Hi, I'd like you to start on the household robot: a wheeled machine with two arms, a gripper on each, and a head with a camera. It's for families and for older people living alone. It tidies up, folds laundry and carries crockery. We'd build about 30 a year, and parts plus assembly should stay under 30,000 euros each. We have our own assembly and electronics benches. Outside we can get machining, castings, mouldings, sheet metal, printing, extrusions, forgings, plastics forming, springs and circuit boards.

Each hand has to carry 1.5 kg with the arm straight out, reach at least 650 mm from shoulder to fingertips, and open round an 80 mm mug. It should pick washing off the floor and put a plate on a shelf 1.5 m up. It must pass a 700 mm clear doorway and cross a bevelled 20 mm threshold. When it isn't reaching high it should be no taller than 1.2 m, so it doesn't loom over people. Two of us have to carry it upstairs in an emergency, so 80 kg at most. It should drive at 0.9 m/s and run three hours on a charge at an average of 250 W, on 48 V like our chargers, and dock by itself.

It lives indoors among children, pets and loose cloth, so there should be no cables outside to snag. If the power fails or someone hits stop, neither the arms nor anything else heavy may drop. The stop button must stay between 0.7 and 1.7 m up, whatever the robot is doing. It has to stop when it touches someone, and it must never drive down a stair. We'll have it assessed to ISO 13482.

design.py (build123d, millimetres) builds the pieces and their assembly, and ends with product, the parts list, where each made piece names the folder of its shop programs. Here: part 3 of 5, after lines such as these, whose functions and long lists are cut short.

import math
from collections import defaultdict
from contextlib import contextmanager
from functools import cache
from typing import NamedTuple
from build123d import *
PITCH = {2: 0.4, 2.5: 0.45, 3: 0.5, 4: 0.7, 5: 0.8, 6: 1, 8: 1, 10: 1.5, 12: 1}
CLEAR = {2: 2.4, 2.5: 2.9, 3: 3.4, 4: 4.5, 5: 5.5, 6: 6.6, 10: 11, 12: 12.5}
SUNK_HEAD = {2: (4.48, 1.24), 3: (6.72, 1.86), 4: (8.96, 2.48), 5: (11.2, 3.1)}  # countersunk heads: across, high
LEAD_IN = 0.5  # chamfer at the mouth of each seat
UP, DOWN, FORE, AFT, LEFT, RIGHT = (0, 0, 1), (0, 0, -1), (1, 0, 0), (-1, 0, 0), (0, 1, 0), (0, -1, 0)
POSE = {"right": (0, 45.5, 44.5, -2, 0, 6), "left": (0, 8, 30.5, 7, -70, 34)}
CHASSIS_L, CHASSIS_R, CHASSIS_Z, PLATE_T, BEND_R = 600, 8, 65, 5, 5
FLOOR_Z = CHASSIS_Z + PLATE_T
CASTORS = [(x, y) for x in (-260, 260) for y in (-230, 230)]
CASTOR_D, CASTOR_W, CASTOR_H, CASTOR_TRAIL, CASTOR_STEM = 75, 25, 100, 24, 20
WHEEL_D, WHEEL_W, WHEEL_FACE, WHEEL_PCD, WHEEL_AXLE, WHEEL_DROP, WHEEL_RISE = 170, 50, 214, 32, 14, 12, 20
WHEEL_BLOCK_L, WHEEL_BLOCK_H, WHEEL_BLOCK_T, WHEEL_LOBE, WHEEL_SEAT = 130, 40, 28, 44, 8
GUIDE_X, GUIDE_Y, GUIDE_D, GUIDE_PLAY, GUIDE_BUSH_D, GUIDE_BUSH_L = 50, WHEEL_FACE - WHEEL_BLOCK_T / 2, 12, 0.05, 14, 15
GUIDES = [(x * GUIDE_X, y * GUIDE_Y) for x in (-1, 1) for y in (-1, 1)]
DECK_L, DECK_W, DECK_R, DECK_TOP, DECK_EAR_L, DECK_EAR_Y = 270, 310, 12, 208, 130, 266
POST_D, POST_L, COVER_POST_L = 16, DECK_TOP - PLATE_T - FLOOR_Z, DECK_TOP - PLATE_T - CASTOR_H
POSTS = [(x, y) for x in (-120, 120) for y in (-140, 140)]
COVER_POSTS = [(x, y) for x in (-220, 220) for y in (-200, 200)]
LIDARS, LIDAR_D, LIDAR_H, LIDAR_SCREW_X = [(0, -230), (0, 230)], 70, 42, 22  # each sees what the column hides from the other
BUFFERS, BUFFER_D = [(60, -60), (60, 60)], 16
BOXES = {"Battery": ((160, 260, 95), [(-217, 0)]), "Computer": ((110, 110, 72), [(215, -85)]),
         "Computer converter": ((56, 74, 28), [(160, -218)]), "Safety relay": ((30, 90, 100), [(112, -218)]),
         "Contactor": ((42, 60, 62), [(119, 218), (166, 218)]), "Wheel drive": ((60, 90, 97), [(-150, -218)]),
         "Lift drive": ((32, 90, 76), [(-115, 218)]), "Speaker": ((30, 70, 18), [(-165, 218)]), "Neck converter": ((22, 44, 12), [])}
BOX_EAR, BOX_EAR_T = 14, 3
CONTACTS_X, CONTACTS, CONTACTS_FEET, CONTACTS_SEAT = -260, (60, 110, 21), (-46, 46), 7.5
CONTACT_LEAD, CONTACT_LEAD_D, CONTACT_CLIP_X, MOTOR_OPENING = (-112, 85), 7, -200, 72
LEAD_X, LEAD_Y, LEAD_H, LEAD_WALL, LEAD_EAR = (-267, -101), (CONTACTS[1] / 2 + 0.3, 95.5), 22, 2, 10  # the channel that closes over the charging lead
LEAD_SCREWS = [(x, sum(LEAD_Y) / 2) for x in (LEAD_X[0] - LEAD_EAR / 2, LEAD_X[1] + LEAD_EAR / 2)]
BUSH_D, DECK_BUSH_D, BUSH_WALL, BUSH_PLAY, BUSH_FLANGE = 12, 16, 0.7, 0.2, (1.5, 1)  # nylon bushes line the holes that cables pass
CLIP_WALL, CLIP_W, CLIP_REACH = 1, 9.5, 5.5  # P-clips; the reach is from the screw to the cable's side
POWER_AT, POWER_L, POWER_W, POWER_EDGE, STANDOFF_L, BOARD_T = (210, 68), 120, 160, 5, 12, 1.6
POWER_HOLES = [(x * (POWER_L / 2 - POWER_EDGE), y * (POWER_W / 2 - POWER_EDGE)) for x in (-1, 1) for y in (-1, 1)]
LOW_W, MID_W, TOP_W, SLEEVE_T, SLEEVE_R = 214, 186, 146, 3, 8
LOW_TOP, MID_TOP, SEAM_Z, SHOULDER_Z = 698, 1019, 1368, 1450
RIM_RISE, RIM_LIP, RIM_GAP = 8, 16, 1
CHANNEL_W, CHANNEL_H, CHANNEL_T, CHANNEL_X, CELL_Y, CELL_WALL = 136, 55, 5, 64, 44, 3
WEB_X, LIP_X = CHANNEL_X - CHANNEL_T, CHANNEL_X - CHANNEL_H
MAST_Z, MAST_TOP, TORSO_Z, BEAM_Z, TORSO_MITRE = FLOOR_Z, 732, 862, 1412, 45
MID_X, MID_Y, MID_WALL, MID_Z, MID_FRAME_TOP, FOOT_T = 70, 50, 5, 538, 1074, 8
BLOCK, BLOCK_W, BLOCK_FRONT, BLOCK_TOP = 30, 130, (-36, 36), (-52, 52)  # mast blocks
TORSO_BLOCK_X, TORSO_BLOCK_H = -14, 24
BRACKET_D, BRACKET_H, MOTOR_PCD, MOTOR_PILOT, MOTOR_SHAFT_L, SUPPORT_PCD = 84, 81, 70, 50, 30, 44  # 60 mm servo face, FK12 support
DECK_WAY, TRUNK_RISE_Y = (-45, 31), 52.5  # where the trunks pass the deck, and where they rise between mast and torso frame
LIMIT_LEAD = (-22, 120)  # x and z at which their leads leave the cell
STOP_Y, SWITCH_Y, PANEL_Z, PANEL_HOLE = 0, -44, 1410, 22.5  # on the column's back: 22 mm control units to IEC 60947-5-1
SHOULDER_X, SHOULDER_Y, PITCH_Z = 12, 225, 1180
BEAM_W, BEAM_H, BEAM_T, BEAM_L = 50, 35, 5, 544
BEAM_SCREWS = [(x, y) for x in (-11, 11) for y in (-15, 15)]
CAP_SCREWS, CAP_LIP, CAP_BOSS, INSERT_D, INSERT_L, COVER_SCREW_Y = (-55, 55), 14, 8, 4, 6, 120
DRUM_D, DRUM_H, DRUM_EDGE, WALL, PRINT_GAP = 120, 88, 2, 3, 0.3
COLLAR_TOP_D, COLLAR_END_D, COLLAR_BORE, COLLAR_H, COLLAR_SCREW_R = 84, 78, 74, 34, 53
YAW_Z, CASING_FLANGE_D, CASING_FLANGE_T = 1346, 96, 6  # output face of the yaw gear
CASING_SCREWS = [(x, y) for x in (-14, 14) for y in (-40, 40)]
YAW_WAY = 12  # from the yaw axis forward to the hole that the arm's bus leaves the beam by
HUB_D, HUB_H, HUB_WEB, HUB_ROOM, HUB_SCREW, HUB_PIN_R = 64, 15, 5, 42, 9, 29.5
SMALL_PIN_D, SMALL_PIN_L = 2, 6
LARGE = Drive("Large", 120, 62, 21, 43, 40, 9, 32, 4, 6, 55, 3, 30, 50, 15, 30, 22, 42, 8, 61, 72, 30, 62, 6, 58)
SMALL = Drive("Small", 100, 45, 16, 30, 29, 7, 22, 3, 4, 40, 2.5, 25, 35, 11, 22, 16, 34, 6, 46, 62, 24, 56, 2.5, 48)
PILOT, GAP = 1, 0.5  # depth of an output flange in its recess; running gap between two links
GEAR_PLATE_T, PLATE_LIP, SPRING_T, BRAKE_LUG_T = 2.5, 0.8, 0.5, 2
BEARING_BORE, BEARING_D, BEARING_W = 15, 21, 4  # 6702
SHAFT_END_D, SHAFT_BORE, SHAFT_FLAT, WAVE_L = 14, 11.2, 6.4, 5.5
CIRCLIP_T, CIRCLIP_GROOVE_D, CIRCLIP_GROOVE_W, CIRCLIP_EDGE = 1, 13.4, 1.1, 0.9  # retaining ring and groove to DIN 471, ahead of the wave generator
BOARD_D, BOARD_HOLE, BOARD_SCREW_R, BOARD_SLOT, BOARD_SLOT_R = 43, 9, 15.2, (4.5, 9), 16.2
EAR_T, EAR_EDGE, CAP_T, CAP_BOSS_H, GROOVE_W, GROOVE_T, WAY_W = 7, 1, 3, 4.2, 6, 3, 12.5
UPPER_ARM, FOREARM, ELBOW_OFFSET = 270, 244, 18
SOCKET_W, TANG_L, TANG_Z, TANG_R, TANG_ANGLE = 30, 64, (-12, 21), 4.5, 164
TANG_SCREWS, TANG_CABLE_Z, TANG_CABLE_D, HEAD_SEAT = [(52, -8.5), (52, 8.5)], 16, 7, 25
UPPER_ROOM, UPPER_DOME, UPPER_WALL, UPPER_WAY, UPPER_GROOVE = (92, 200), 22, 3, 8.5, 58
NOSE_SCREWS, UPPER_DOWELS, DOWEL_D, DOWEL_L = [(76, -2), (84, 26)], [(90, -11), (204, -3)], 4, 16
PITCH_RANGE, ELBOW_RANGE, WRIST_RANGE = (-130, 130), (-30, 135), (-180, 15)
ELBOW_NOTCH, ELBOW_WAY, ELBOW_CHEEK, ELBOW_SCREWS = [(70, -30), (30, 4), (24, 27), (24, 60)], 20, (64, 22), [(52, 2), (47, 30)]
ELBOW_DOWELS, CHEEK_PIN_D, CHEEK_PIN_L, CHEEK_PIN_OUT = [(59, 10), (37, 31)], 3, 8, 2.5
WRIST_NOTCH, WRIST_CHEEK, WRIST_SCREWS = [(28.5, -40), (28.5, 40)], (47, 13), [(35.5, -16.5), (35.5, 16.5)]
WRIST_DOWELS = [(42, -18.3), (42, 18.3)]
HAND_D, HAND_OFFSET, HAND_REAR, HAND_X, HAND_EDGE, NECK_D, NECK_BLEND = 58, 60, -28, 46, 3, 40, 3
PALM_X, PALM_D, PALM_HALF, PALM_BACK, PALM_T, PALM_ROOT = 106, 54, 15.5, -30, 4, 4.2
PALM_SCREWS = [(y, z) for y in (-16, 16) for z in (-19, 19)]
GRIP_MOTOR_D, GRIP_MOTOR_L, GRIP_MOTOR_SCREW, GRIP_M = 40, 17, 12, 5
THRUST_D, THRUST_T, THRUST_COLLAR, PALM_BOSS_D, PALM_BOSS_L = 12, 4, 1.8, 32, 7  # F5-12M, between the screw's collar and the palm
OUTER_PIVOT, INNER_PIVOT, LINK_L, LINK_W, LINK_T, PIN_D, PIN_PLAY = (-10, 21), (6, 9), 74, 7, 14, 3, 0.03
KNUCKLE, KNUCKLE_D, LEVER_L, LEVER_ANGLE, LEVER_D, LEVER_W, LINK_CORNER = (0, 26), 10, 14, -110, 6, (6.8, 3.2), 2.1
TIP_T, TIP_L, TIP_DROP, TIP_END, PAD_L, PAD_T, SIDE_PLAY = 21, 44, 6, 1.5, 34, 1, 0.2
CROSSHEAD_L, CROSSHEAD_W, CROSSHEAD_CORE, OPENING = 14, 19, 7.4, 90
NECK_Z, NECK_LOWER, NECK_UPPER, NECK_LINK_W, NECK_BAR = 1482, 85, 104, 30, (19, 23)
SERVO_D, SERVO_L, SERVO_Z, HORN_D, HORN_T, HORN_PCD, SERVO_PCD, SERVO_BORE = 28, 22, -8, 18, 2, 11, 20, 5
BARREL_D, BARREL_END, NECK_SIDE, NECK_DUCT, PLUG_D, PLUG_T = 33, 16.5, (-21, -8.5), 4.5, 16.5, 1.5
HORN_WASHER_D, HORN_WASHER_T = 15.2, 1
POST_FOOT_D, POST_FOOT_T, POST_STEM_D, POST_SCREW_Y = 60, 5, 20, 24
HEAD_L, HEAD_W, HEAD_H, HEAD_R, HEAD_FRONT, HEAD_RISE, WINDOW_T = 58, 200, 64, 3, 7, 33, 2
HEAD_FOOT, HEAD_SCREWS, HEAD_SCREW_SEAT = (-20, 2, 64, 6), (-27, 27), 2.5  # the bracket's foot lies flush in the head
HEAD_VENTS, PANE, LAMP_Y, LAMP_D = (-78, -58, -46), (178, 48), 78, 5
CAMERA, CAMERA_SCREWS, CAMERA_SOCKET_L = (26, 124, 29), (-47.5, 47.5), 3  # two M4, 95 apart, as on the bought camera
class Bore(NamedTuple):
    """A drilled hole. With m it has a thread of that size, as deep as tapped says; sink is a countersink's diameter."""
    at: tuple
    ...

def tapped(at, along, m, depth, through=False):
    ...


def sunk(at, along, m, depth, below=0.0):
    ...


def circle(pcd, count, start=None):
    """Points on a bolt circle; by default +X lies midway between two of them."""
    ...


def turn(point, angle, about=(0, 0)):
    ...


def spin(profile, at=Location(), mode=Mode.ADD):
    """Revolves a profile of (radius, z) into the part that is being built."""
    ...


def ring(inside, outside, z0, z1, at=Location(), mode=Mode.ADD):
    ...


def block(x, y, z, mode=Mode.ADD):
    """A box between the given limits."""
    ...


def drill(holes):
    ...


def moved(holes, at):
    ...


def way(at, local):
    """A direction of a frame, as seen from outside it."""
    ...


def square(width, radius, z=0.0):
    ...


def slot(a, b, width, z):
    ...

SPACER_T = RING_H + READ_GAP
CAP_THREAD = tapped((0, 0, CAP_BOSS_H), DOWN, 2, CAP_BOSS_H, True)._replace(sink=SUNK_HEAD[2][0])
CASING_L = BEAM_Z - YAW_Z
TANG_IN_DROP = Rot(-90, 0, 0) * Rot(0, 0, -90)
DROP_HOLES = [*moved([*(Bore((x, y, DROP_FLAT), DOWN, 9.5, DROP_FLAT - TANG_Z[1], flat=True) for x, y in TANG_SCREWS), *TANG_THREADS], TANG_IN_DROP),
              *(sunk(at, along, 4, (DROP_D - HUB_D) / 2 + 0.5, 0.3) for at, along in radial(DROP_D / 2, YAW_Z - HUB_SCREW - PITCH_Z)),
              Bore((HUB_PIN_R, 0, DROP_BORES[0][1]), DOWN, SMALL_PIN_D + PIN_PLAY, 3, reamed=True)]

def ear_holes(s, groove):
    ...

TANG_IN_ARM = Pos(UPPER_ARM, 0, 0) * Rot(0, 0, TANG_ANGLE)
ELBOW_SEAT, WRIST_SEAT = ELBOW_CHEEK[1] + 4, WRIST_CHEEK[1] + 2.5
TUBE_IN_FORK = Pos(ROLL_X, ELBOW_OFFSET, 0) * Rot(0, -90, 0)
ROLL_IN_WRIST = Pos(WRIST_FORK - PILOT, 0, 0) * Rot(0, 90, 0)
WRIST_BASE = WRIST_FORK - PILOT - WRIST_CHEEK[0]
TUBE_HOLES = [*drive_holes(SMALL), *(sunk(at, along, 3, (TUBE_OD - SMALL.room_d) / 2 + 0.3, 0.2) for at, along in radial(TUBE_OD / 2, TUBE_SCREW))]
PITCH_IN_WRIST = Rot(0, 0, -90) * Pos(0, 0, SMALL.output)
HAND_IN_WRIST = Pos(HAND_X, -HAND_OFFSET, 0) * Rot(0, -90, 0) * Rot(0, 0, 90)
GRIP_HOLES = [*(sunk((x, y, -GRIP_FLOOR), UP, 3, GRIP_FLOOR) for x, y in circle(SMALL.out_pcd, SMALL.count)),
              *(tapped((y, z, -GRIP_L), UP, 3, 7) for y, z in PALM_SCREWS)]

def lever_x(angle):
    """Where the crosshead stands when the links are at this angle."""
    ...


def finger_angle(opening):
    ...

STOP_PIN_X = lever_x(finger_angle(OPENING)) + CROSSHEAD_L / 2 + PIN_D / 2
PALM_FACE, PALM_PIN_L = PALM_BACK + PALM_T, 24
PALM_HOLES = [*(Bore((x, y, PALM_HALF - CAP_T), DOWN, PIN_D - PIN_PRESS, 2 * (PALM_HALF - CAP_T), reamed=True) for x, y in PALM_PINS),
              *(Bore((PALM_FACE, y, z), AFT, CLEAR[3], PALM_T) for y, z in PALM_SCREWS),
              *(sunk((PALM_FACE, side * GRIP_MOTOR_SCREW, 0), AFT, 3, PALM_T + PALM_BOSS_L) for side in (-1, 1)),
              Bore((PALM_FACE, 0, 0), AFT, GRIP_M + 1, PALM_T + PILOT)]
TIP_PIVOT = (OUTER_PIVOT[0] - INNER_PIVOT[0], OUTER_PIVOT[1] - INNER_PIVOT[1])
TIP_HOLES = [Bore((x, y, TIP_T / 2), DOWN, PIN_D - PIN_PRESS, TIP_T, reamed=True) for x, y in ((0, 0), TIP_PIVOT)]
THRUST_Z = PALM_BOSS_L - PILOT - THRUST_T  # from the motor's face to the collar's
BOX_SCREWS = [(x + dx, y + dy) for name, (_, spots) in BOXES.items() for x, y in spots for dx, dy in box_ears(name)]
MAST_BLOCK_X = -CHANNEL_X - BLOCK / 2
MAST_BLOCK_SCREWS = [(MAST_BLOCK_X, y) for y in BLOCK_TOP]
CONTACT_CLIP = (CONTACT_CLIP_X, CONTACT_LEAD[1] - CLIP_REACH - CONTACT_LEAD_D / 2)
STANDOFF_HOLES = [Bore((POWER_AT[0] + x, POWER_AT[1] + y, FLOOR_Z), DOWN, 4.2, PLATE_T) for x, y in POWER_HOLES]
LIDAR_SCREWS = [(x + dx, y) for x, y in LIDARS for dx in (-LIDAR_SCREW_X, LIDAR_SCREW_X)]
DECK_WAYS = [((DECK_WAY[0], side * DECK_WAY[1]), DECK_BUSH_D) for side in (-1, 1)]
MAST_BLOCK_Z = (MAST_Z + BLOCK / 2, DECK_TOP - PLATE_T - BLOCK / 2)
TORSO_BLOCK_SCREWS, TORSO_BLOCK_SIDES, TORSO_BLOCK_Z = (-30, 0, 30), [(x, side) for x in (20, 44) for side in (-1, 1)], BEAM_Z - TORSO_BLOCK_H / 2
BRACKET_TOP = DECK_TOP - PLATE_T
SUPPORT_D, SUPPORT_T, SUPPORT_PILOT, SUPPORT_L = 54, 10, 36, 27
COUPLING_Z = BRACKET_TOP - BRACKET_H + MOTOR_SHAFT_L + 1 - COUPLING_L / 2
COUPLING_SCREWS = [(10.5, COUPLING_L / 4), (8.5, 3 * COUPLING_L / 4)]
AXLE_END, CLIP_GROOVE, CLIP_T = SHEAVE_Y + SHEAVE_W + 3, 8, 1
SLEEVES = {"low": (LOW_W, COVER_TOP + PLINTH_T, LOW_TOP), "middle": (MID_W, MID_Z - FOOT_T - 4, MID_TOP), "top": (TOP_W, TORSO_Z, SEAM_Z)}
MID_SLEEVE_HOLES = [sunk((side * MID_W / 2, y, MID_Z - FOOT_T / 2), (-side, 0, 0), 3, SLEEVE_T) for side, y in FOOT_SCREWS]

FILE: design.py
TOP_SCREWS = [*(((-TOP_W / 2, y, SEAM_Z - CAP_LIP / 2), FORE) for y in (-40, 40)), ((0, TOP_W / 2, SEAM_Z - CAP_LIP / 2), RIGHT)]
TOP_SLEEVE_HOLES = [sunk(at, along, 3, SLEEVE_T) for at, along in TOP_SCREWS]


def sleeve(name, holes=()):
    """White sheet, bent hot round a form and welded down the back."""
    width, z0, z1 = SLEEVES[name]
    with BuildPart() as part:
        extrude(square(width, SLEEVE_R, z0), z1 - z0)
        extrude(square(width - 2 * SLEEVE_T, SLEEVE_R - SLEEVE_T, z0), z1 - z0, mode=Mode.SUBTRACT)
        if holes:
            drill(holes)
    return part.part


def make_low_sleeve(): return sleeve("low")
def make_middle_sleeve(): return sleeve("middle", MID_SLEEVE_HOLES)
def make_top_sleeve(): return sleeve("top", TOP_SLEEVE_HOLES)


def rim(outer, inner):
    """The sloped shoulder of a sleeve, which also guides the next one."""
    plug, opening = outer - 2 * SLEEVE_T - PRINT_GAP, inner + 2 * RIM_GAP
    lip = RIM_LIP + (plug - opening) / 2 - WALL
    with BuildPart() as part:
        extrude(square(plug, SLEEVE_R - SLEEVE_T, -lip), lip)
        loft([square(plug, SLEEVE_R - SLEEVE_T), square(opening + 3, SLEEVE_R + RIM_GAP + 1.5, RIM_RISE)])
        loft([square(plug - 2 * WALL, 3, -lip), square(plug - 2 * WALL, 3, -lip + RIM_LIP - 4),
              square(opening, SLEEVE_R + RIM_GAP, -2), square(opening, SLEEVE_R + RIM_GAP, RIM_RISE)], ruled=True, mode=Mode.SUBTRACT)
    return part.part


def make_low_rim(): return rim(LOW_W, MID_W)
def make_middle_rim(): return rim(MID_W, TOP_W)


BEAM_TOP = BEAM_Z + BEAM_H
BEAM_HOLES = [*(Bore((x, y, BEAM_H), DOWN, 11, BEAM_T) for x, y in BEAM_SCREWS), *(Bore((x, y, 0), UP, CLEAR[6], BEAM_T) for x, y in BEAM_SCREWS),
              Bore((0, 0, BEAM_H), DOWN, BUSH_D, BEAM_T), *(Bore((-SHOULDER_X, side * TRUNK_RISE_Y, 0), UP, BUSH_D, BEAM_T) for side in (-1, 1)),
              *(tapped((0, side * y, BEAM_H), DOWN, 4, BEAM_T, True) for side in (-1, 1) for y in (POST_SCREW_Y, CAP_SCREWS[1])),
              *(tapped((0, side * COVER_SCREW_Y, 0), UP, 4, BEAM_T, True) for side in (-1, 1)),
              *(tapped((x, side * SHOULDER_Y + y, 0), UP, 5, BEAM_T, True) for side in (-1, 1) for x, y in CASING_SCREWS),
              *(Bore((YAW_WAY, side * SHOULDER_Y, 0), UP, BUSH_D, BEAM_T) for side in (-1, 1))]


def make_shoulder_beam():
    with BuildPart() as part:
        with BuildSketch(Plane.XZ):
            with Locations((0, BEAM_H / 2)):
                Rectangle(BEAM_W, BEAM_H)
                Rectangle(BEAM_W - 2 * BEAM_T, BEAM_H - 2 * BEAM_T, mode=Mode.SUBTRACT)
        extrude(amount=BEAM_L / 2, both=True)
        drill(BEAM_HOLES)
    return part.part


INSERT_HOLES = [Bore(tuple(a + (SLEEVE_T + PRINT_GAP / 2) * b for a, b in zip(at, along)), along, INSERT_D, CAP_BOSS) for at, along in TOP_SCREWS]


def make_column_cap():
    lip, half = TOP_W - 2 * SLEEVE_T - PRINT_GAP, CAP_LIP / 2
    with BuildPart() as part:
        extrude(square(TOP_W, SLEEVE_R, SEAM_Z), SHOULDER_Z - SEAM_Z)
        chamfer(part.edges().group_by(Axis.Z)[-1], 1)
        extrude(square(lip, SLEEVE_R - SLEEVE_T, SEAM_Z - CAP_LIP), CAP_LIP)
        loft([square(lip - 2 * WALL, 2, SEAM_Z - CAP_LIP), square(lip - 2 * WALL, 2, SEAM_Z + 2), square(TOP_W - 2 * WALL, 5, SEAM_Z + 7),
              square(TOP_W - 2 * WALL, 5, BEAM_TOP)], ruled=True, mode=Mode.SUBTRACT)
        block((SHOULDER_X - BEAM_W / 2 - PRINT_GAP, SHOULDER_X + BEAM_W / 2 + PRINT_GAP), (-TOP_W, TOP_W), (BEAM_Z - 2 * PRINT_GAP, BEAM_TOP), Mode.SUBTRACT)
        block((LIP_X - 0.5, CHANNEL_X + 0.5), (WALL - TOP_W / 2, TOP_W / 2 - WALL), (SEAM_Z - CAP_LIP, SEAM_Z + 7), Mode.SUBTRACT)  # room for the torso frame
        ring(0, POST_FOOT_D + 1, BEAM_TOP, SHOULDER_Z, Pos(SHOULDER_X, 0, 0), Mode.SUBTRACT)
        for h in INSERT_HOLES:  # bosses for the top sleeve's inserts
            with BuildSketch(Plane(h.at, x_dir=h.along, z_dir=Vector(h.along).cross(Vector(UP)))):
                Polygon((0, -half), (CAP_BOSS, -half), (CAP_BOSS, half), (-1, half + CAP_BOSS + 1), (0, half), align=None)
            extrude(amount=half, both=True)
        drill([*(sunk((SHOULDER_X, y, SHOULDER_Z), DOWN, 4, WALL) for y in CAP_SCREWS), *INSERT_HOLES,
               *(Bore((-TOP_W / 2, y, PANEL_Z), FORE, PANEL_HOLE, WALL) for y in (STOP_Y, SWITCH_Y))])
    return part.part


COLLAR_SCREWS = circle(2 * COLLAR_SCREW_R, 3, 90)
BRACKET_L, BRACKET_FLOOR = SHOULDER_Y - TOP_W / 2 - 0.2, BEAM_Z - WALL - SHOULDER_Z


def make_shoulder_cover():
    """Drum and bracket in one. The origin is on the yaw axis at the top, and the bracket runs toward -Y."""
    r, side, floor = DRUM_D / 2, BEAM_W / 2 + PRINT_GAP, COLLAR_FLOOR - DRUM_H
    with BuildPart() as part:
        Cylinder(r, DRUM_H, align=(Align.CENTER, Align.CENTER, Align.MAX), rotation=(0, 0, 90))
        fillet(part.edges().group_by(Axis.Z)[0], DRUM_EDGE)
        with BuildSketch(Plane.XZ):
            with Locations((0, BRACKET_FLOOR)):
                bracket = Rectangle(2 * (side + WALL), -BRACKET_FLOOR, align=(Align.CENTER, Align.MIN))
            fillet(bracket.vertices().group_by(Axis.Y)[0], DRUM_EDGE)
        extrude(amount=BRACKET_L)
        chamfer([e for e in part.edges().group_by(Axis.Z)[-1] if e.center().Y > 1 - BRACKET_L], 1)
        ring(0, DRUM_D - 2 * WALL, -DRUM_H, PRINT_GAP - WALL, mode=Mode.SUBTRACT)
        block((-side, side), (-BRACKET_L, 0), (BRACKET_FLOOR + WALL, PRINT_GAP - WALL), Mode.SUBTRACT)
        for x, y in COLLAR_SCREWS:  # bosses for the collar
            spin([(0, floor), (4.5, floor), (4.5, floor + 14), (0, floor + 14)], Pos(x, y, 0))
        drill([*(Bore((x, y, floor), UP, 2.3, 11) for x, y in COLLAR_SCREWS), sunk((0, COVER_SCREW_Y - SHOULDER_Y, BRACKET_FLOOR), UP, 4, WALL)])
    return part.part


COLLAR_FLOOR = 5


def make_collar():
    with BuildPart() as part:
        spin([(COLLAR_BORE / 2, -COLLAR_H), (COLLAR_END_D / 2, -COLLAR_H), (COLLAR_TOP_D / 2, 0), (DRUM_D / 2 - WALL - PRINT_GAP, 0),
              (DRUM_D / 2 - WALL - PRINT_GAP, COLLAR_FLOOR), (COLLAR_BORE / 2, COLLAR_FLOOR)])
        drill([b for x, y in COLLAR_SCREWS for b in (Bore((x, y, 0), UP, 6.2, 2.5), Bore((x, y, 0), UP, CLEAR[3], COLLAR_FLOOR))])
    return part.part


# ================================================================ Neck and head. Z is the hinges' axis, as in the arms.

HORN_Z, SERVO_END = SERVO_Z - HORN_T, SERVO_Z + SERVO_L
HORN_SEAT, DUCT_Z, SIDE_DUCT_Z = HORN_Z - 3, SERVO_END - 2, NECK_SIDE[0] + 4.5
POST_DUCT = [(NECK_Z - BEAM_TOP, 0, 2), (SERVO_D / 2, 0, DUCT_Z - 0.5)]
SERVO_THREADS = [tapped((x, y, SERVO_END), DOWN, 2, 4.5) for x, y in circle(SERVO_PCD, 3)]
HORN_THREADS = [tapped((x, y, HORN_Z), UP, 2, 5) for x, y in circle(HORN_PCD, 3)]


def make_neck_servo():
    with BuildPart() as part:
        ring(SERVO_BORE, SERVO_D, SERVO_Z, SERVO_END)
        ring(0, HORN_D + 0.06, SERVO_Z, SERVO_Z + 5, mode=Mode.SUBTRACT)
        block((0, SERVO_D), (-2.5, 2.5), (SERVO_END - 4.5, SERVO_END), Mode.SUBTRACT)
        drill(SERVO_THREADS)
    return part.part


def make_servo_horn():
    with BuildPart() as part:
        ring(SERVO_BORE, HORN_D, HORN_Z, SERVO_Z + 4.95)
        drill(HORN_THREADS)
    return part.part


def servo_barrel(at):
    spin([(0, SERVO_Z), (BARREL_D / 2, SERVO_Z), (BARREL_D / 2, BARREL_END - 1), (BARREL_D / 2 - 1, BARREL_END), (0, BARREL_END)], at)


def servo_seat(at, duct):
    """The pocket and screw holes for a servo, and a duct for its leads that runs so far along X."""
    r = SERVO_D / 2 + PRINT_GAP / 2
    spin([(0, SERVO_Z), (r + LEAD_IN, SERVO_Z), (r, SERVO_Z + LEAD_IN), (r, SERVO_END), (0, SERVO_END)], at, Mode.SUBTRACT)
    drill(moved([Bore((0, 0, DUCT_Z), FORE, NECK_DUCT, duct), *(sunk((x, y, BARREL_END), DOWN, 2, BARREL_END - SERVO_END) for x, y in circle(SERVO_PCD, 3))], at))


def horn_seat(at, duct):
    """The recess and screw holes for a servo's output, the seat of the plug, and a duct along X."""
    room = (HORN_WASHER_D + PRINT_GAP) / 2
    ring(0, HORN_D + PRINT_GAP, HORN_Z, 0, at, Mode.SUBTRACT)
    spin([(0, NECK_SIDE[0]), (PLUG_D / 2, NECK_SIDE[0]), (PLUG_D / 2, NECK_SIDE[0] + PLUG_T), (room, NECK_SIDE[0] + PLUG_T),
          (room, HORN_SEAT), (0, HORN_SEAT)], at, Mode.SUBTRACT)
    drill(moved([Bore((0, 0, 0), DOWN, SERVO_BORE, 20), Bore((0, 0, SIDE_DUCT_Z), FORE, NECK_DUCT, duct),
                 *(Bore((x, y, 0), DOWN, CLEAR[2], 20) for x, y in circle(HORN_PCD, 3))], at))


def make_horn_washer():  # spreads the three screws' force over the resin
    with BuildPart() as part:
        with BuildSketch():
            Circle(HORN_WASHER_D / 2)
            Circle(SERVO_BORE / 2 + 0.5, mode=Mode.SUBTRACT)
            with Locations(circle(HORN_PCD, 3)):
                Circle(1.1, mode=Mode.SUBTRACT)
        extrude(amount=HORN_WASHER_T)
    return part.part


def make_neck_post():
    """X points down to the foot."""
    rise, (foot, top) = NECK_Z - BEAM_TOP, map(Vector, POST_DUCT)
    face, rising = rise - POST_FOOT_T, (top - foot).normalized() * 2
    with BuildPart() as part:
        servo_barrel(Location())
        spin([(0, 0), (POST_STEM_D / 2, 0), (POST_STEM_D / 2, face - 3), (POST_STEM_D / 2 + 3, face), (0, face)], Pos(0, 0, 5) * Rot(0, 90, 0))
        ring(0, POST_FOOT_D, face, rise, Rot(0, 90, 0))
        ring(0, BUSH_D + 2 * (BUSH_FLANGE[0] + PRINT_GAP), rise - BUSH_FLANGE[1] - PRINT_GAP, rise, Rot(0, 90, 0), Mode.SUBTRACT)
        servo_seat(Location(), 16)
        drill([Bore(tuple(foot - rising), tuple(rising), NECK_DUCT, (top - foot).length + 2),
               *(sunk((face, 0, z), FORE, 4, POST_FOOT_T) for z in (-POST_SCREW_Y, POST_SCREW_Y))])
    return part.part


def make_lower_neck():
    with BuildPart() as part:
        extrude(slot((0, 0), (NECK_LOWER, 0), NECK_LINK_W, NECK_SIDE[0]), NECK_SIDE[1] - NECK_SIDE[0])
        fillet(part.edges().group_by(Axis.Z)[0], 5)
        for at in (Location(), Pos(NECK_LOWER, 0, 0) * Rot(0, 0, 180)):
            horn_seat(at, NECK_LOWER / 2)
    return part.part


def make_upper_neck():
    ends = (Location(), Pos(NECK_UPPER, 0, 0) * Rot(0, 0, 180))
    with BuildPart() as part:
        with BuildSketch(Plane.YZ):
            with Locations((0, BARREL_END - 0.5)):
                RectangleRounded(*NECK_BAR, 4, align=(Align.CENTER, Align.MAX))
        extrude(amount=NECK_UPPER)
        for at in ends:
            servo_barrel(at)
        for at in ends:
            servo_seat(at, NECK_UPPER / 2)
    return part.part


HEAD_SCREW_Y = -(HEAD_FOOT[0] + HEAD_FOOT[1]) / 2


def make_head_bracket():
    """X points up to the head; +Y is forward."""
    rear, front, width, thick = HEAD_FOOT
    with BuildPart() as part:
        with BuildSketch(Plane.XY.offset(NECK_SIDE[0])):
            Circle(NECK_LINK_W / 2)
            Polygon((0, -12), (HEAD_RISE, rear + 2), (HEAD_RISE, front - 2), (0, 12), align=None)
        extrude(amount=NECK_SIDE[1] - NECK_SIDE[0])
        with BuildSketch(Plane.YZ.offset(HEAD_RISE)):
            with Locations((-HEAD_SCREW_Y, 0)):
                RectangleRounded(front - rear, width, 4)
        extrude(amount=thick)
        horn_seat(Rot(0, 0, -10), HEAD_RISE + thick + 2)
        drill([Bore((HEAD_RISE, -HEAD_SCREW_Y, z), FORE, d, depth) for z in HEAD_SCREWS for d, depth in ((6.2, HEAD_SCREW_SEAT), (CLEAR[3], thick))])
    return part.part


def make_neck_plug():
    with BuildPart() as part:
        ring(0, PLUG_D - PRINT_GAP, 0, PLUG_T)
    return part.part


HEAD_BACK, HEAD_WALL = HEAD_FRONT - HEAD_L, 2.5

def make_head_shell():
    """In the robot's axes, from the point of its underside that lies above the tilt axis."""
    rear, _, width, thick = HEAD_FOOT
    side = width / 2 + PRINT_GAP
    with BuildPart() as part:
        with BuildSketch(Plane.YZ.offset(HEAD_BACK)):
            with Locations((0, HEAD_H / 2)):
                RectangleRounded(HEAD_W, HEAD_H, HEAD_R)
        extrude(amount=HEAD_L - 2 * WINDOW_T)
        chamfer(part.edges().group_by(Axis.X)[0], 1)
        block((HEAD_BACK + HEAD_WALL, HEAD_FRONT), (HEAD_WALL - HEAD_W / 2, HEAD_W / 2 - HEAD_WALL), (HEAD_WALL, HEAD_H - HEAD_WALL), Mode.SUBTRACT)
        block((HEAD_BACK + 1, HEAD_FRONT - 2 * WINDOW_T), (-side - HEAD_WALL, side + HEAD_WALL), (1, thick + HEAD_WALL))
        for y in HEAD_SCREWS:  # a seat and ribs for the bracket, and pillars for the camera
            block((HEAD_BACK + 1, -HEAD_SCREW_Y + 5), (y - 4.5, y + 4.5), (1, thick + 8))
        block((rear - PRINT_GAP, HEAD_FRONT), (-side, side), (0, thick), Mode.SUBTRACT)
        for y in CAMERA_SCREWS:
            ring(0, 16, 1, CAMERA_X - HEAD_BACK, Pos(HEAD_BACK, y, HEAD_H / 2) * Rot(0, 90, 0))
        with BuildSketch():
            with Locations([(HEAD_FRONT - HEAD_L / 2, y) for y in HEAD_VENTS]):
                SlotOverall(26, 4)
        extrude(amount=HEAD_WALL, mode=Mode.SUBTRACT)
        drill([*(Bore((-HEAD_SCREW_Y, y, thick), UP, 2.3, 8) for y in HEAD_SCREWS), Bore((-7.5, SIDE_DUCT_Z, thick), UP, 6, HEAD_WALL),
               *(b for y in CAMERA_SCREWS for b in (Bore((HEAD_BACK, y, HEAD_H / 2), FORE, 8.4, CAMERA_X - HEAD_BACK - 5), Bore((HEAD_BACK, y, HEAD_H / 2), FORE, 4.8, HEAD_L / 2)))])
    return part.part


CAMERA_X = HEAD_FRONT - 2 * WINDOW_T - 1 - CAMERA[0]


def make_head_window():
    with BuildPart() as part:
        with BuildSketch():
            RectangleRounded(HEAD_W, HEAD_H, HEAD_R)
            with Locations((LAMP_Y, 0)):
                Circle(LAMP_D / 2 + 0.05, mode=Mode.SUBTRACT)
        extrude(amount=WINDOW_T)
    return part.part


def make_head_bezel():
    with BuildPart() as part:
        with BuildSketch():
            RectangleRounded(HEAD_W, HEAD_H, HEAD_R)
            RectangleRounded(*PANE, HEAD_R, mode=Mode.SUBTRACT)
        extrude(amount=WINDOW_T)
    return part.part


CAMERA_THREADS = [tapped((0, y, 0), FORE, 4, 6) for y in CAMERA_SCREWS]


def make_camera():
    with BuildPart() as part:
        with BuildSketch(Plane.YZ):
            SlotOverall(CAMERA[1], CAMERA[2])
        extrude(amount=CAMERA[0])
        ring(0, 4, -CAMERA_SOCKET_L, 0, Pos(0, SIDE_DUCT_Z, 0) * Rot(0, 90, 0))  # MMCX socket: its plug, 3.5 across, passes the neck's ducts
        drill([*CAMERA_THREADS, *(Bore((CAMERA[0], y, 0), AFT, d, 1) for y, d in ((-47.5, 12), (-12, 8), (18, 10), (47.5, 12)))])
    return part.part


def make_lamp():
    with BuildPart() as part:
        spin([(0, -5), (2.9, -5), (2.9, 0), (LAMP_D / 2, 0), (LAMP_D / 2, WINDOW_T), (1.5, WINDOW_T + 0.8), (0, WINDOW_T + 1)])
    return part.part


def make_microphone():
    with BuildPart() as part:
        block((-12, 12), (-5, 5), (0, 4))
    return part.part


# ================================================================ Standard parts

@cache
def make_screw(standard, d, length):
    """The origin is where the head bears, or the top of a countersunk head; the shank points to -z."""
    r = d / 2
    shank = [(0, -length), (0.3, -length), (r, 0.8 * d - length)] if standard == "TAPPING" else [(0, -length), (r - 0.1 * d, -length), (r, 0.1 * d - length)]
    if standard == "ISO10642":
        across, high = SUNK_HEAD[d]
        head, top = [(r, -high), (across / 2, 0)], 0
    elif standard == "ISO4762":
        across, top = {2: 3.8, 2.5: 4.5, 3: 5.5, 4: 7, 5: 8.5, 6: 10}[d], d
        head = [(r, 0), (across / 2, 0), (across / 2, 0.9 * top), (across / 2 - 0.1 * top, top)]
    else:
        across, top = {3: (5.7, 1.65), 4: (7.6, 2.2), 5: (9.5, 2.75), 2.9: (5.5, 2.4)}[d]
        head = [(r, 0), (across / 2, 0), (across / 2, 0.15 * top), (0.43 * across, 0.55 * top), (0.26 * across, top)]
    with BuildPart() as part:
        spin([*shank, *head, (0, top)])
        with BuildSketch(Plane.XY.offset(top)):
            RegularPolygon((0.38 if standard == "ISO4762" else 0.3) * d, 6, major_radius=False)
        extrude(amount=-0.4 * d, mode=Mode.SUBTRACT)
    return part.part


def make_pin(d, length):
    with BuildPart() as part:
        spin([(0, 0), (0.4 * d, 0), (d / 2, 0.1 * d), (d / 2, length - 0.1 * d), (0.4 * d, length), (0, length)])
    return part.part


def make_o_ring(bore):
    with BuildPart() as part:
        Torus(bore / 2 + 0.5, 0.5)
    return part.part


def make_nut(d, across, height):
    with BuildPart() as part:
        with BuildSketch():
            RegularPolygon(across / 2, 6, major_radius=False)
            Circle(d / 2, mode=Mode.SUBTRACT)
        extrude(amount=height)
    return part.part


def make_castor_nut():
    with BuildPart() as part:
        add(make_nut(10, 16, 8.4))
        spin([(5, 8.4), (7.5, 8.4), (7.5, 10.3), (6.4, 11.4), (5, 11.4)])  # the nylon ring's collar
    return part.part


def make_standoff():
    with BuildPart() as part:
        ring(3, 4.2, 0, STANDOFF_L)
    return part.part


def make_insert():
    with BuildPart() as part:
        ring(3, INSERT_D, -INSERT_L, 0)
    return part.part


def make_clip():
    with BuildPart() as part:
        ring(CLIP_GROOVE, 16, 0, CLIP_T)
        block((0, 10), (-3.3, 3.3), (0, CLIP_T), Mode.SUBTRACT)
    return part.part


# ================================================================ Where each copy stands, in the order in which it is fitted

places, bodies, steps, screw_sizes, drive_frames = defaultdict(list), defaultdict(list), [[]], {}, {}
joins, joints, couples, loops, stops, springs, drives, tools, cables = [], [], [], [], [], [], [], [], []
SCREW_NAMES = {"ISO4762": "Cap screw M", "ISO7380": "Button screw M", "ISO10642": "Sunk screw M", "TAPPING": "Tapping screw "}
ACROSS = Rot(-90, 0, 0)  # lays a hinge's Z along the robot's +y


def point(at, local=(0, 0, 0)):
    return [round(v, 9) for v in (at * Pos(local)).position]


def put(name, at, body):
    places[name].append(at)
    bodies[body].append(copy := f"{name}-{len(places[name])}")
    return copy


def step(copies, direction=None, travel=0):
    steps[-1].append({"put": list(copies), **({"from": list(direction), "travel": travel} if direction else {})})
    return copies


def fit(name, at, body, local=None, travel=0):
    """Places one copy, which comes from that way of its own frame."""
    return step([put(name, at, body)], local and way(at, local), travel)[0]


def unit(parts, direction, travel):
    """Places the parts of one bought unit."""
    return step([put(*part) for part in parts], direction, travel)


@contextmanager
def bench(name, direction, travel):
    """What is fitted inside this block is built aside, then put in as one."""
    steps.append([])
    yield
    built = steps.pop()
    steps[-1] += [{"group": name, "steps": built}, {"put": ["@" + name], "from": list(direction), "travel": travel}]


def screws(standard, d, length, at, seats, body, travel=None, aside=None):
    """Screws of one size; each seat is the point that the head bears on and the way that the shank points.
    Where something stands in line with them, aside gives the further moves that lead from a seat into the open."""
    name, by_way = f"{SCREW_NAMES[standard]}{d}x{length}", defaultdict(list)
    screw_sizes[name] = (standard, d, length)
    for seat, along in seats:
        place = at * Plane(seat, z_dir=-Vector(along)).location
        if aside:
            steps[-1].append({"put": [put(name, place, body)], "path": [[(length + 6) * v for v in way(place, UP)], *aside(*seat[:2])]})
        else:
            by_way[way(place, UP)].append(put(name, place, body))
    for direction, copies in by_way.items():
        step(copies, direction, travel or length + 2)


def seats(holes, below=0.0):
    return [(tuple(a + below * b for a, b in zip(h.at, h.along)), h.along) for h in holes]


def flat(points, z, along):
    return [((x, y, z), along) for x, y in points]


def hinge(name, on, moves, at, axis=UP, span=None, **more):
    joints.append({"name": name, "type": "hinge", "on": on, "moves": moves, "at": point(at), "axis": list(way(at, axis)),
                   **({"range": [round(v, 1) for v in span]} if span else {}), **more})


def fit_drive(s, name, housing, at, body, output, driven):
    """Fills a housing with its drive. at is the drive's frame in the housing, output the same frame in the link that it turns."""
    k, turning, front, rear, depth = s.name, name + " rotor", way(at, DOWN), way(at, UP), 90
    winding = fit(f"{k} stator", at, body, DOWN, 45)
    with bench(turning, front, 60):
        shaft = fit(f"{k} rotor shaft", at, turning)
        magnets = fit(f"{k} rotor", at, turning, DOWN, 30)
        for z, direction in ((s.gear_l + PLATE_LIP, front), (s.bulkhead, rear)):
            place = at * Pos(0, 0, z)
            inner, _ = unit([("Rotor bearing inner", place, turning), ("Rotor bearing outer", place, body)], direction, 20)
            joins.append([inner, shaft, "press"])
    fit(f"{k} bearing plate", at, body, DOWN, 30)
    fit("Wave spring", at * Pos(0, 0, s.bulkhead + BEARING_W), body, UP, depth)
    _, disc = unit([(f"{k} brake", at, body), (f"{k} brake disc", at, turning)], rear, depth)
    # The ring goes on before the gear, while an anvil reaches the shaft's nose; for the wave generator the anvil backs its tail. No press force passes a bearing.
    fast = fit("Motor encoder ring", at * Pos(0, 0, s.back), turning, UP, depth)
    generator = fit(f"{k} wave generator", at, turning, DOWN, 25)
    fit("Circlip", at * Pos(0, 0, s.gear_l - WAVE_L - CIRCLIP_T), turning, DOWN, 25)
    _, _, _, flange, cup = unit([(f"{k} output bearing outer", at, body), (f"{k} gear seal", at, body), (f"{k} circular spline", at, body),
                                 (f"{k} output bearing inner", output, driven), (f"{k} flexspline", output, driven)], front, 25)
    screws("ISO4762", s.m, s.screw_l, at, flat(circle(s.pcd, s.count), s.room + BRAKE_LUG_T, DOWN), body, depth + 10)
    tube = fit(f"{k} cable tube", output, driven, UP, depth)
    slow = fit("Output encoder ring", output * Pos(0, 0, s.back), driven, UP, depth)
    with bench(name + " read head", rear, depth):
        spacer = fit("Board spacer", at * Pos(0, 0, s.back), body)
        head = fit("Encoder read head", at * Pos(0, 0, s.back + SPACER_T), body, UP, 5)
    fit("Drive board", at * Pos(0, 0, s.board), body, UP, depth)
    screws("ISO4762", 2, 10, at, flat(circle(2 * BOARD_SCREW_R, 3, 90), s.board + BOARD_T, DOWN), body, depth)
    joins.extend([a, b, "glue"] for a, b in ((winding, housing), (magnets, shaft), (head, spacer)))
    joins.extend([a, b, "press"] for a, b in ((generator, shaft), (tube, flange), (fast, shaft), (slow, tube)))
    hinge(turning, body, turning, at)
    drive_frames[name] = (s, at, body, output, driven)
    couples.append({"follows": turning, "drive": name, "ratio": -s.ratio, "between": [generator, cup], "unit": True})
    rated, peak, speed = (27, 37, 180) if s is LARGE else (5.4, 11, 225)
    drives.append({"joint": name, "by": [winding, magnets], "rated": rated, "peak": peak, "speed": speed, "brake": True})


def fit_bush(name, at, body, holder, travel):
    joins.append([fit(name, at, body, DOWN, travel), holder, "glue"])


def fit_clip(name, at, body):
    fit(name, at, body, UP, 10)
    screws("ISO7380", 3, 6, at, [((0, 0, 2 * CLIP_WALL), DOWN)], body)


def fit_trunk_clips(x, y, heights, facing, body):
    """On a face at x that looks that way along x; y is the screw's, and the cable lies on the side of it that is nearer to y = CELL_Y."""
    for side in (-1, 1):
        for z in heights:
            fit_clip("Trunk clip", Plane((x, side * y, z), x_dir=(0, side * (CELL_Y - y), 0), z_dir=(facing, 0, 0)).location, body)


def fit_output(s, at, groove, body):
    screws("ISO10642", s.out_m, 10 if s is LARGE else 8, at, seats(ear_holes(s, groove)), body)


def fit_cheek(s, name, at, barrel, fork, travel):
    """The idler bearing is pressed up to the spigot's shoulder on the bench; then both slide into the barrel."""
    place = at * Pos(0, 0, s.half - GAP - s.idler_w)
    with bench(f"{fork} cheek", way(at, UP), travel):
        cheek = fit(name, at, fork)
        inner, _ = unit([(f"{s.name} idler inner", place, fork), (f"{s.name} idler outer", place, barrel)], way(at, DOWN), 10)
    joins.append([inner, cheek, "press"])
    return cheek


def fit_dowels(name, at, points, z, body, holder):
    joins.extend([fit(name, at * Pos(x, y, z), body, UP, 12), holder, "press"] for x, y in points)


def fit_cap(s, at, body, holder):
    """at lies on the floor of the recess."""
    with bench(f"{s.name.lower()} cap {len(places[s.name + ' cap']) + 1}", way(at, UP), 8):
        fit(f"{s.name} cap", at, body)
        seal = fit(f"{s.name} O-ring", at * Pos(0, 0, CAP_T / 2), body, DOWN, 5)
        screws("ISO10642", 2, 4, at, seats([CAP_THREAD]), body)
    joins.append([seal, holder, "press"])  # the ring is squeezed by a fifth and holds by friction, but is drawn round


def fit_caps(s, at, body, *holders, face=None):
    """The caps of the near and the far ear; one whose holder is None is left for later."""
    for side, holder in zip((Rot(180, 0, 0), Location()), holders):
        if holder:
            fit_cap(s, at * side * Pos(0, 0, (face or s.half + EAR_T) - CAP_T), body, holder)


def fit_gripper(side, at, hand, pose):
    nut, spindle, grip = f"{side} crosshead", f"{side} grip screw", f"{side} grip"
    shut, wide = (round(lever_x(finger_angle(opening)) - lever_x(pose), 2) for opening in (0, OPENING))
    axial, pads = Rot(0, 90, 0), []

    def pin(name, place, body, holder):
        joins.append([copy := fit(name, place, body, UP, 35), holder, "press"])
        return copy

    with bench(f"{side} gripper", way(at, FORE), 25):
        palm = fit("Palm", at, hand)
        motor = at * Pos(PALM_BACK - PALM_BOSS_L, 0, 0) * axial * Rot(0, 0, 90)
        race = motor * Pos(0, 0, THRUST_Z)
        unit([("Thrust bearing seat", race, hand), ("Thrust bearing washer", race, spindle)], way(at, AFT), 10)
        screw = fit("Grip screw", motor, spindle, DOWN, 45)
        case, hub = unit([("Grip motor", motor, hand), ("Grip hub", motor, spindle)], way(at, AFT), 10)
        screws("ISO10642", 3, 16, at, seats(h for h in PALM_HOLES if h.sink), hand, 65)
        crosshead = fit("Crosshead", at * Pos(lever_x(pose), 0, 0), nut, FORE, 50)
        stop = pin("Palm pin", at * Pos(STOP_PIN_X, 0, -PALM_PIN_L / 2), hand, palm)
        for finger, frame in (("upper", at * Rot(180, 0, 0)), ("lower", at)):
            outer, inner, tip = (f"{side} {finger} {part}" for part in ("outer link", "inner link", "fingertip"))
            tip_at = frame * Pos(turn((LINK_L, 0), pose, INNER_PIVOT))
            for name, body, pivot in (("Outer link", outer, OUTER_PIVOT), ("Inner link", inner, INNER_PIVOT)):
                step([put(name, frame * Pos(pivot) * Rot(0, 0, pose), body)], way(frame, LEFT if name == "Outer link" else FORE), 45)
                pin("Palm pin", frame * Pos(*pivot, -PALM_PIN_L / 2), hand, palm)
                hinge(body, hand, body, frame * Pos(pivot))
            with bench(tip, way(frame, FORE), 35):
                block_ = fit("Fingertip", tip_at, tip)
                pads.append(fit("Finger pad", tip_at * Pos(TIP_L - PAD_L / 2, -TIP_DROP, 0) * Rot(90, 0, 0), tip, UP, 5))
            joins.append([pads[-1], block_, "glue"])
            for h in TIP_HOLES:
                pin("Tip pin", tip_at * Pos(h.at[0], h.at[1], -10), tip, block_)
            hinge(tip, outer, tip, tip_at * Pos(TIP_PIVOT))
            loops.append({"between": [inner, tip], "at": point(tip_at), "axis": list(way(frame, UP))})
            loops.append({"between": [nut, outer], "type": "slot", "along": list(way(frame, LEFT)), "axis": list(way(frame, UP)),
                          "at": point(frame, (*turn((LEVER_L, 0), LEVER_ANGLE + pose, OUTER_PIVOT), 0))})
        fit_caps(SMALL, at, hand, palm, palm, face=PALM_HALF)
    screws("ISO4762", 3, 10, at, [((PALM_FACE, y, z), AFT) for y, z in PALM_SCREWS], hand)
    joints.append({"name": grip, "type": "slide", "on": hand, "moves": nut, "at": point(at), "axis": list(way(at, FORE)), "range": [shut, wide]})
    hinge(spindle, hand, spindle, at, FORE)
    couples.append({"follows": spindle, "drive": grip, "ratio": -360 / PITCH[GRIP_M], "between": [screw, crosshead]})
    stops.extend([{"joint": grip, "at": shut, "between": pads}, {"joint": grip, "at": wide, "between": [crosshead, stop]}])
    drives.append({"joint": grip, "by": [case, hub], "rated": 400, "peak": 550, "speed": 6})
    tools.append({"on": palm, "at": point(at, (INNER_PIVOT[0] + LINK_L + TIP_L - PAD_L / 2, 0, 0)), "payload_kg": 1.5})


LINKS = ("drop link", "upper arm", "forearm", "wrist fork", "wrist", "hand")
AXES = ("shoulder yaw", "shoulder pitch", "elbow", "forearm roll", "wrist pitch", "hand roll")


def arm_frames(side):
    yaw, pitch, elbow, wrist, _, _ = POSE[side]
    root = Pos(SHOULDER_X, SHOULDER_Y * (1 if side == "left" else -1), PITCH_Z)
    drop = root * Rot(0, 0, yaw)
    upper = drop * ACROSS * Rot(0, 0, 90 - pitch)
    fore = upper * Pos(UPPER_ARM, 0, 0) * Rot(0, 0, -elbow)
    fork = fore * Pos(FOREARM, ELBOW_OFFSET, 0) * Rot(0, 0, 180)
    return root, drop, upper, fore, fork, fork * Rot(0, 0, 180 - wrist)


def fit_arm(side):
    yaw, pitch, elbow, wrist, roll, fingers = POSE[side]
    root, drop, upper, fore, fork, hand = arm_frames(side)
    b1, b2, b3, b4, b5, b6 = (f"{side} {link}" for link in LINKS)
    a1, a2, a3, a4, a5, a6 = (f"{side} {axis}" for axis in AXES)
    large, small = Pos(0, 0, LARGE.output), Pos(0, 0, SMALL.output)

    barrel = drop * TANG_IN_DROP
    fit_drive(LARGE, a2, fit("Hinge housing", barrel, b1), barrel * large, b1, upper * large * Rot(0, 0, UPPER_WAY), b2)
    near = fit("Upper arm near", upper, b2, DOWN, 40)
    fit_output(LARGE, upper, UPPER_WAY, b2)
    joins.append([fit("Core cover", upper * Rot(0, 0, UPPER_WAY), b2, UP, 40), near, "glue"])  # silicone, over the cores once they are laid
    barrel = upper * TANG_IN_ARM
    with bench(a3, way(upper, UP), 35):
        fit_drive(LARGE, a3, fit("Hinge housing", barrel, b2), barrel * large, b2, fore * large * Rot(0, 0, ELBOW_WAY), b3)
    fit_dowels("Dowel", upper, UPPER_DOWELS, -DOWEL_L / 2, b2, near)
    shoulder = fit_cheek(LARGE, "Upper arm far", upper, b1, b2, 40)
    screws("ISO7380", 5, 45, upper, flat(NOSE_SCREWS, HEAD_SEAT, DOWN) + flat([point(TANG_IN_ARM, (x, y, 0))[:2] for x, y in TANG_SCREWS], HEAD_SEAT, DOWN), b2, 58)
    fit_caps(LARGE, upper, b2, near, None)

    near = fit("Elbow fork", fore, b3, DOWN, 70)
    fit_output(LARGE, fore, ELBOW_WAY, b3)
    fit_dowels("Cheek pin", fore, ELBOW_DOWELS, ELBOW_CHEEK[1] + CHEEK_PIN_OUT - CHEEK_PIN_L, b3, near)
    far = fit_cheek(LARGE, "Elbow cheek", fore, b2, b3, 20)
    screws("ISO4762", 4, 12, fore, flat(ELBOW_SCREWS, ELBOW_SEAT, DOWN), b3, 24)
    fit_caps(LARGE, fore, b3, near, far)
    tube = fore * TUBE_IN_FORK
    with bench(a4, way(fore, FORE), 20):
        fit_drive(SMALL, a4, fit("Forearm tube", tube, b3), tube, b3, fork * ROLL_IN_WRIST, b4)
    screws("ISO10642", 3, 8, tube, seats((h for h in TUBE_HOLES if h.sink), 0.2), b3)

    near = fit("Wrist fork", fork, b4, AFT, 5)
    screws("ISO4762", 3, 12, fork * ROLL_IN_WRIST, flat(circle(SMALL.out_pcd, SMALL.count), -WRIST_BASE, UP), b4, 90)
    palm, rolled = hand * Pos(PALM_X, -HAND_OFFSET, 0) * Rot(roll, 0, 0), hand * HAND_IN_WRIST * Rot(0, 0, -roll)
    with bench(b5, way(hand, UP), 60):
        housing = fit("Wrist housing", hand, b5)
        fit_drive(SMALL, a5, housing, hand * PITCH_IN_WRIST, b5, fork * small, b4)
        fit_drive(SMALL, a6, housing, hand * HAND_IN_WRIST, b5, rolled, b6)
        fit_cap(SMALL, hand * HAND_IN_WRIST * Pos(0, 0, HAND_X - HAND_REAR - CAP_T), b5, housing)
    fit_output(SMALL, fork, 0, b4)
    fit_dowels("Small pin", fork, WRIST_DOWELS, WRIST_CHEEK[1] + CHEEK_PIN_OUT - SMALL_PIN_L, b4, near)
    far = fit_cheek(SMALL, "Wrist cheek", fork, b5, b4, 20)
    screws("ISO4762", 3, 8, fork, flat(WRIST_SCREWS, WRIST_SEAT, DOWN), b4, 22)
    fit_caps(SMALL, fork, b4, near, far)
    fit("Gripper housing", rolled, b6, DOWN, 5)
    screws("ISO10642", 3, 10, rolled, seats(h for h in GRIP_HOLES if h.sink), b6, 32)
    fit_gripper(side, palm, b6, fingers)

    hinge(a1, "torso", b1, root, UP, (-178 - yaw, 178 - yaw))
    hinge(a2, b1, b2, upper, DOWN, [v - pitch for v in PITCH_RANGE])
    hinge(a3, b2, b3, fore, DOWN, [v - elbow for v in ELBOW_RANGE])
    hinge(a4, b3, b4, tube, DOWN, (-178, 178))
    hinge(a5, b4, b5, hand, DOWN, [v - wrist for v in WRIST_RANGE])
    hinge(a6, b5, b6, palm, FORE, (-360 - roll, 360 - roll))
    return upper, b2, shoulder


def fit_shoulder(side, cover_turn):
    root, drop, *_ = arm_frames(side)
    b1, a1, top = f"{side} {LINKS[0]}", f"{side} {AXES[0]}", Pos(0, 0, YAW_Z - PITCH_Z)
    cover = root * Pos(0, 0, SHOULDER_Z - PITCH_Z) * Rot(0, 0, cover_turn)
    fit("Shoulder cover", cover, "torso", LEFT, 210)
    screws("ISO10642", 4, 8, cover, [((0, COVER_SCREW_Y - SHOULDER_Y, BRACKET_FLOOR), UP)], "torso")
    fit_bush("Short bush", root * Pos(YAW_WAY, 0, BEAM_Z - PITCH_Z), "torso", "Shoulder beam-1", 60)
    with bench(a1, DOWN, 70):
        fit_drive(LARGE, a1, fit("Yaw casing", root * top, "torso"), root * top, "torso", drop * top, b1)
    screws("ISO4762", 5, 12, root * top, flat(CASING_SCREWS, CASING_L - CASING_FLANGE_T, UP), "torso", 60)
    with bench(f"{side} yaw hub", DOWN, 5):
        hub = fit("Yaw hub", drop * top, b1)
        joins.append([fit("Small pin", drop * top * Pos(HUB_PIN_R, 0, -HUB_H - 2), b1, DOWN, 10), hub, "press"])
    fit_bush("Short bush", drop * top * Pos(0, 0, -HUB_WEB), b1, hub, 20)
    screws("ISO4762", 4, 12, drop * top, flat(circle(LARGE.out_pcd, LARGE.count), -HUB_WEB, UP), b1, 25)
    fit("Drop link", drop, b1, DOWN, 20)
    screws("ISO10642", 4, 12, drop, seats((h for h in DROP_HOLES if h.sink), 0.3), b1)
    fit("Collar", cover * Pos(0, 0, -DRUM_H), "torso", DOWN, 170)
    screws("TAPPING", 2.9, 9.5, cover, flat(COLLAR_SCREWS, 2.5 - DRUM_H, UP), "torso", 170)
    with bench(f"{side} arm", DOWN, 45):
        upper, b2, far = fit_arm(side)
    screws("ISO4762", 5, 40, drop * TANG_IN_DROP, flat(TANG_SCREWS, TANG_Z[1], DOWN), b1, 52)
    fit_caps(LARGE, upper, b2, None, far)  # the arm's bus is joined, and parted, on the board under this cap


def fit_wheel(side, sign, chassis):
    name, carrier, at = f"{side} wheel", f"{side} wheel block", Plane((0, sign * WHEEL_FACE, WHEEL_D / 2), x_dir=(-sign, 0, 0), z_dir=(0, sign, 0)).location
    spots, low = [(x, y) for x, y in GUIDES if y * sign > 0], FLOOR_Z + WHEEL_DROP
    with bench(name, UP, 30):
        slider = fit("Wheel block", at, carrier)
        for z, direction in ((low, DOWN), (low + WHEEL_BLOCK_H - GUIDE_BUSH_L, UP)):
            joins.extend([fit("Guide bush", Pos(x, y, z), carrier, direction, 20), slider, "press"] for x, y in spots)
        motor = unit([("Wheel stator", at, carrier), ("Wheel", at, name)], way(at, UP), 35)
        screws("ISO4762", 5, 16, at, flat(circle(WHEEL_PCD, 4), -WHEEL_SEAT, UP), carrier, 40)
        for x, y in spots:
            post_ = fit("Guide post", Pos(x, y, FLOOR_Z), "base", UP, 60)
            springs.append({"copy": fit("Wheel spring", Pos(x, y, low + WHEEL_BLOCK_H), "base", UP, 90),
                            "from": [carrier, [x, y, low + WHEEL_BLOCK_H]], "to": ["base", [x, y, FLOOR_Z + POST_L]]})
    screws("ISO4762", 5, 16, Location(), flat(spots, CHASSIS_Z, UP), "base")
    # The wheel drops below the floor's level only while the castors lift the chassis.
    joints.append({"name": f"{side} suspension", "type": "slide", "on": "base", "moves": carrier, "at": [0, sign * GUIDE_Y, low], "axis": list(UP),
                   "range": [-WHEEL_DROP, WHEEL_RISE]})
    stops.extend({"joint": f"{side} suspension", "at": end, "between": [slider, other]} for end, other in ((-WHEEL_DROP, chassis), (WHEEL_RISE, post_)))
    hinge(name, carrier, name, Pos(point(at)), LEFT)
    drives.append({"joint": name, "by": motor, "rated": 8, "peak": 20, "speed": 690, "brake": True})


def fit_base():
    origin = Location()
    chassis = fit("Chassis", origin, "base")
    joins.extend([fit("Standoff", Pos(*h.at[:2], CHASSIS_Z), "base", DOWN, 15), chassis, "press"] for h in STANDOFF_HOLES)
    fit_bush("Short bush", Pos(*CONTACT_LEAD, CHASSIS_Z), "base", chassis, 10)
    fit_clip("Trunk clip", Plane((*CONTACT_CLIP, CHASSIS_Z), x_dir=LEFT, z_dir=DOWN).location, "base")
    fit("Charge contacts", Pos(CONTACTS_X, 0, CHASSIS_Z), "base", DOWN, 10)
    screws("ISO4762", 4, 12, origin, [((CONTACTS_X, y, CHASSIS_Z - CONTACTS_SEAT), UP) for y in CONTACTS_FEET], "base", 30)
    fit("Lead channel", Pos(0, 0, CHASSIS_Z), "base", DOWN, 25)
    screws("ISO7380", 3, 6, origin, flat(LEAD_SCREWS, CHASSIS_Z - LEAD_WALL, UP), "base")
    for name, spots, z in (("Deck post", POSTS, FLOOR_Z), ("Cover post", COVER_POSTS, CASTOR_H + PLATE_T)):
        step([put(name, Pos(x, y, z), "base") for x, y in spots], UP, 20)
        screws("ISO4762", 5, 16, origin, flat(spots, z - PLATE_T, UP), "base")
    fit_wheel("right", -1, chassis)
    fit_wheel("left", 1, chassis)
    for k, (x, y) in enumerate(CASTORS, 1):
        at = Pos(x, y, CASTOR_H)
        axle = at * Pos(-CASTOR_TRAIL, 0, CASTOR_D / 2 - CASTOR_H) * ACROSS
        unit([("Castor stem", at, "base"), ("Castor fork", at, f"castor {k}"), ("Castor wheel", axle, f"castor wheel {k}")], DOWN, 25)
        fit("Castor nut", at * Pos(0, 0, PLATE_T), "base", UP, 18)
        hinge(f"castor {k}", "base", f"castor {k}", at)
        hinge(f"castor wheel {k}", f"castor {k}", f"castor wheel {k}", axle)
    with bench("mast", UP, 20):
        mast = fit("Mast", origin, "base")
        fit_bush("Short bush", Pos(LIMIT_LEAD[0], CHANNEL_W / 2, LIMIT_LEAD[1]) * Rot(90, 0, 0), "base", mast, 10)
        for z, flip in zip(MAST_BLOCK_Z, (0, 180)):
            fit("Mast block", Pos(MAST_BLOCK_X, 0, z) * Rot(flip, 0, 0), "base", AFT, 10)
        screws("ISO4762", 6, 16, origin, [((-WEB_X, y, z), AFT) for y in BLOCK_FRONT for z in MAST_BLOCK_Z], "base")
    screws("ISO4762", 6, 16, origin, flat(MAST_BLOCK_SCREWS, CHASSIS_Z, UP), "base")

    bracket = Pos(0, 0, BRACKET_TOP)
    with bench("deck", UP, 720):
        screw, nut = unit([("Ball screw", bracket, "lift screw"), ("Ball nut", Pos(0, 0, MID_Z - FOOT_T), "middle")], None, 0)
        unit([("Screw support", bracket, "base"), ("Support sleeve", bracket, "lift screw")], DOWN, 55)
        fit("Lock nut", bracket * Pos(0, 0, -SUPPORT_L - 6.5), "lift screw", DOWN, 25)
        fit("Screw bracket", bracket, "base", DOWN, 55)
        screws("ISO4762", 4, 12, bracket, flat(circle(SUPPORT_PCD, 4, 0), -4.5, DOWN), "base", aside=lambda x, y: [[3 * x, 3 * y, 0]])
        with bench("lift motor", DOWN, 40):
            motor = unit([("Lift motor", bracket * Pos(0, 0, -BRACKET_H), "base"), ("Lift rotor", bracket * Pos(0, 0, -BRACKET_H), "lift screw")], None, 0)
            coupling = fit("Coupling", Pos(0, 0, COUPLING_Z), "lift screw", UP, 16)
            screws("ISO4762", 3, 12, Pos(0, 0, COUPLING_Z), [((4, *COUPLING_SCREWS[0]), AFT)], "lift screw", 25)
        screws("ISO4762", 5, 16, bracket, flat(circle(MOTOR_PCD, 4), -BRACKET_H - 7, UP), "base", 100)
        screws("ISO4762", 3, 12, Pos(0, 0, COUPLING_Z), [((4, *COUPLING_SCREWS[1]), AFT)], "lift screw", 55)
        deck = fit("Deck", origin, "base", UP, 460)
        for at, _ in DECK_WAYS:
            fit_bush("Deck bush", Pos(*at, DECK_TOP) * Rot(180, 0, 0), "base", deck, 10)
        screws("ISO4762", 5, 12, origin, flat(circle(MOTOR_PCD, 4), DECK_TOP, DOWN), "base")
        buffers = step([put("Buffer", Pos(x, y, DECK_TOP), "base") for x, y in BUFFERS], UP, 10)
        for at in LIDARS:
            fit_bush("Short bush", Pos(*at, DECK_TOP - PLATE_T), "base", deck, 10)
            fit("Lidar", Pos(*at, DECK_TOP), "base", UP, 10)
        screws("ISO4762", 4, 12, origin, flat(LIDAR_SCREWS, DECK_TOP - PLATE_T, UP), "base")
    screws("ISO4762", 6, 16, origin, flat(MAST_BLOCK_SCREWS, DECK_TOP, DOWN), "base")
    screws("ISO10642", 5, 16, origin, flat(POSTS + GUIDES, DECK_TOP, DOWN), "base")
    for name, (_, spots) in BOXES.items():
        for at in spots:
            fit(name, Pos(*at, FLOOR_Z), "base", UP, 150)
    screws("ISO4762", 4, 8, origin, flat(BOX_SCREWS, FLOOR_Z + BOX_EAR_T, DOWN), "base", 150)
    fit("Power board", Pos(*POWER_AT, CHASSIS_Z + STANDOFF_L), "base", UP, 150)
    screws("ISO7380", 3, 8, Pos(POWER_AT), flat(POWER_HOLES, CHASSIS_Z + STANDOFF_L + BOARD_T, DOWN), "base")
    drives.append({"joint": "lift", "by": motor, "rated": 720, "peak": 2100, "speed": 75, "brake": True})
    joins.extend([[coupling, motor[1], "clamp"], [coupling, screw, "clamp"]])
    return screw, nut, buffers[0]


NECK_CONVERTER = Pos(TORSO_BLOCK_X, 0, TORSO_BLOCK_Z) * Rot(0, -90, 0)
CONVERTER_LID_X = TORSO_BLOCK_X - BOXES["Neck converter"][0][2]
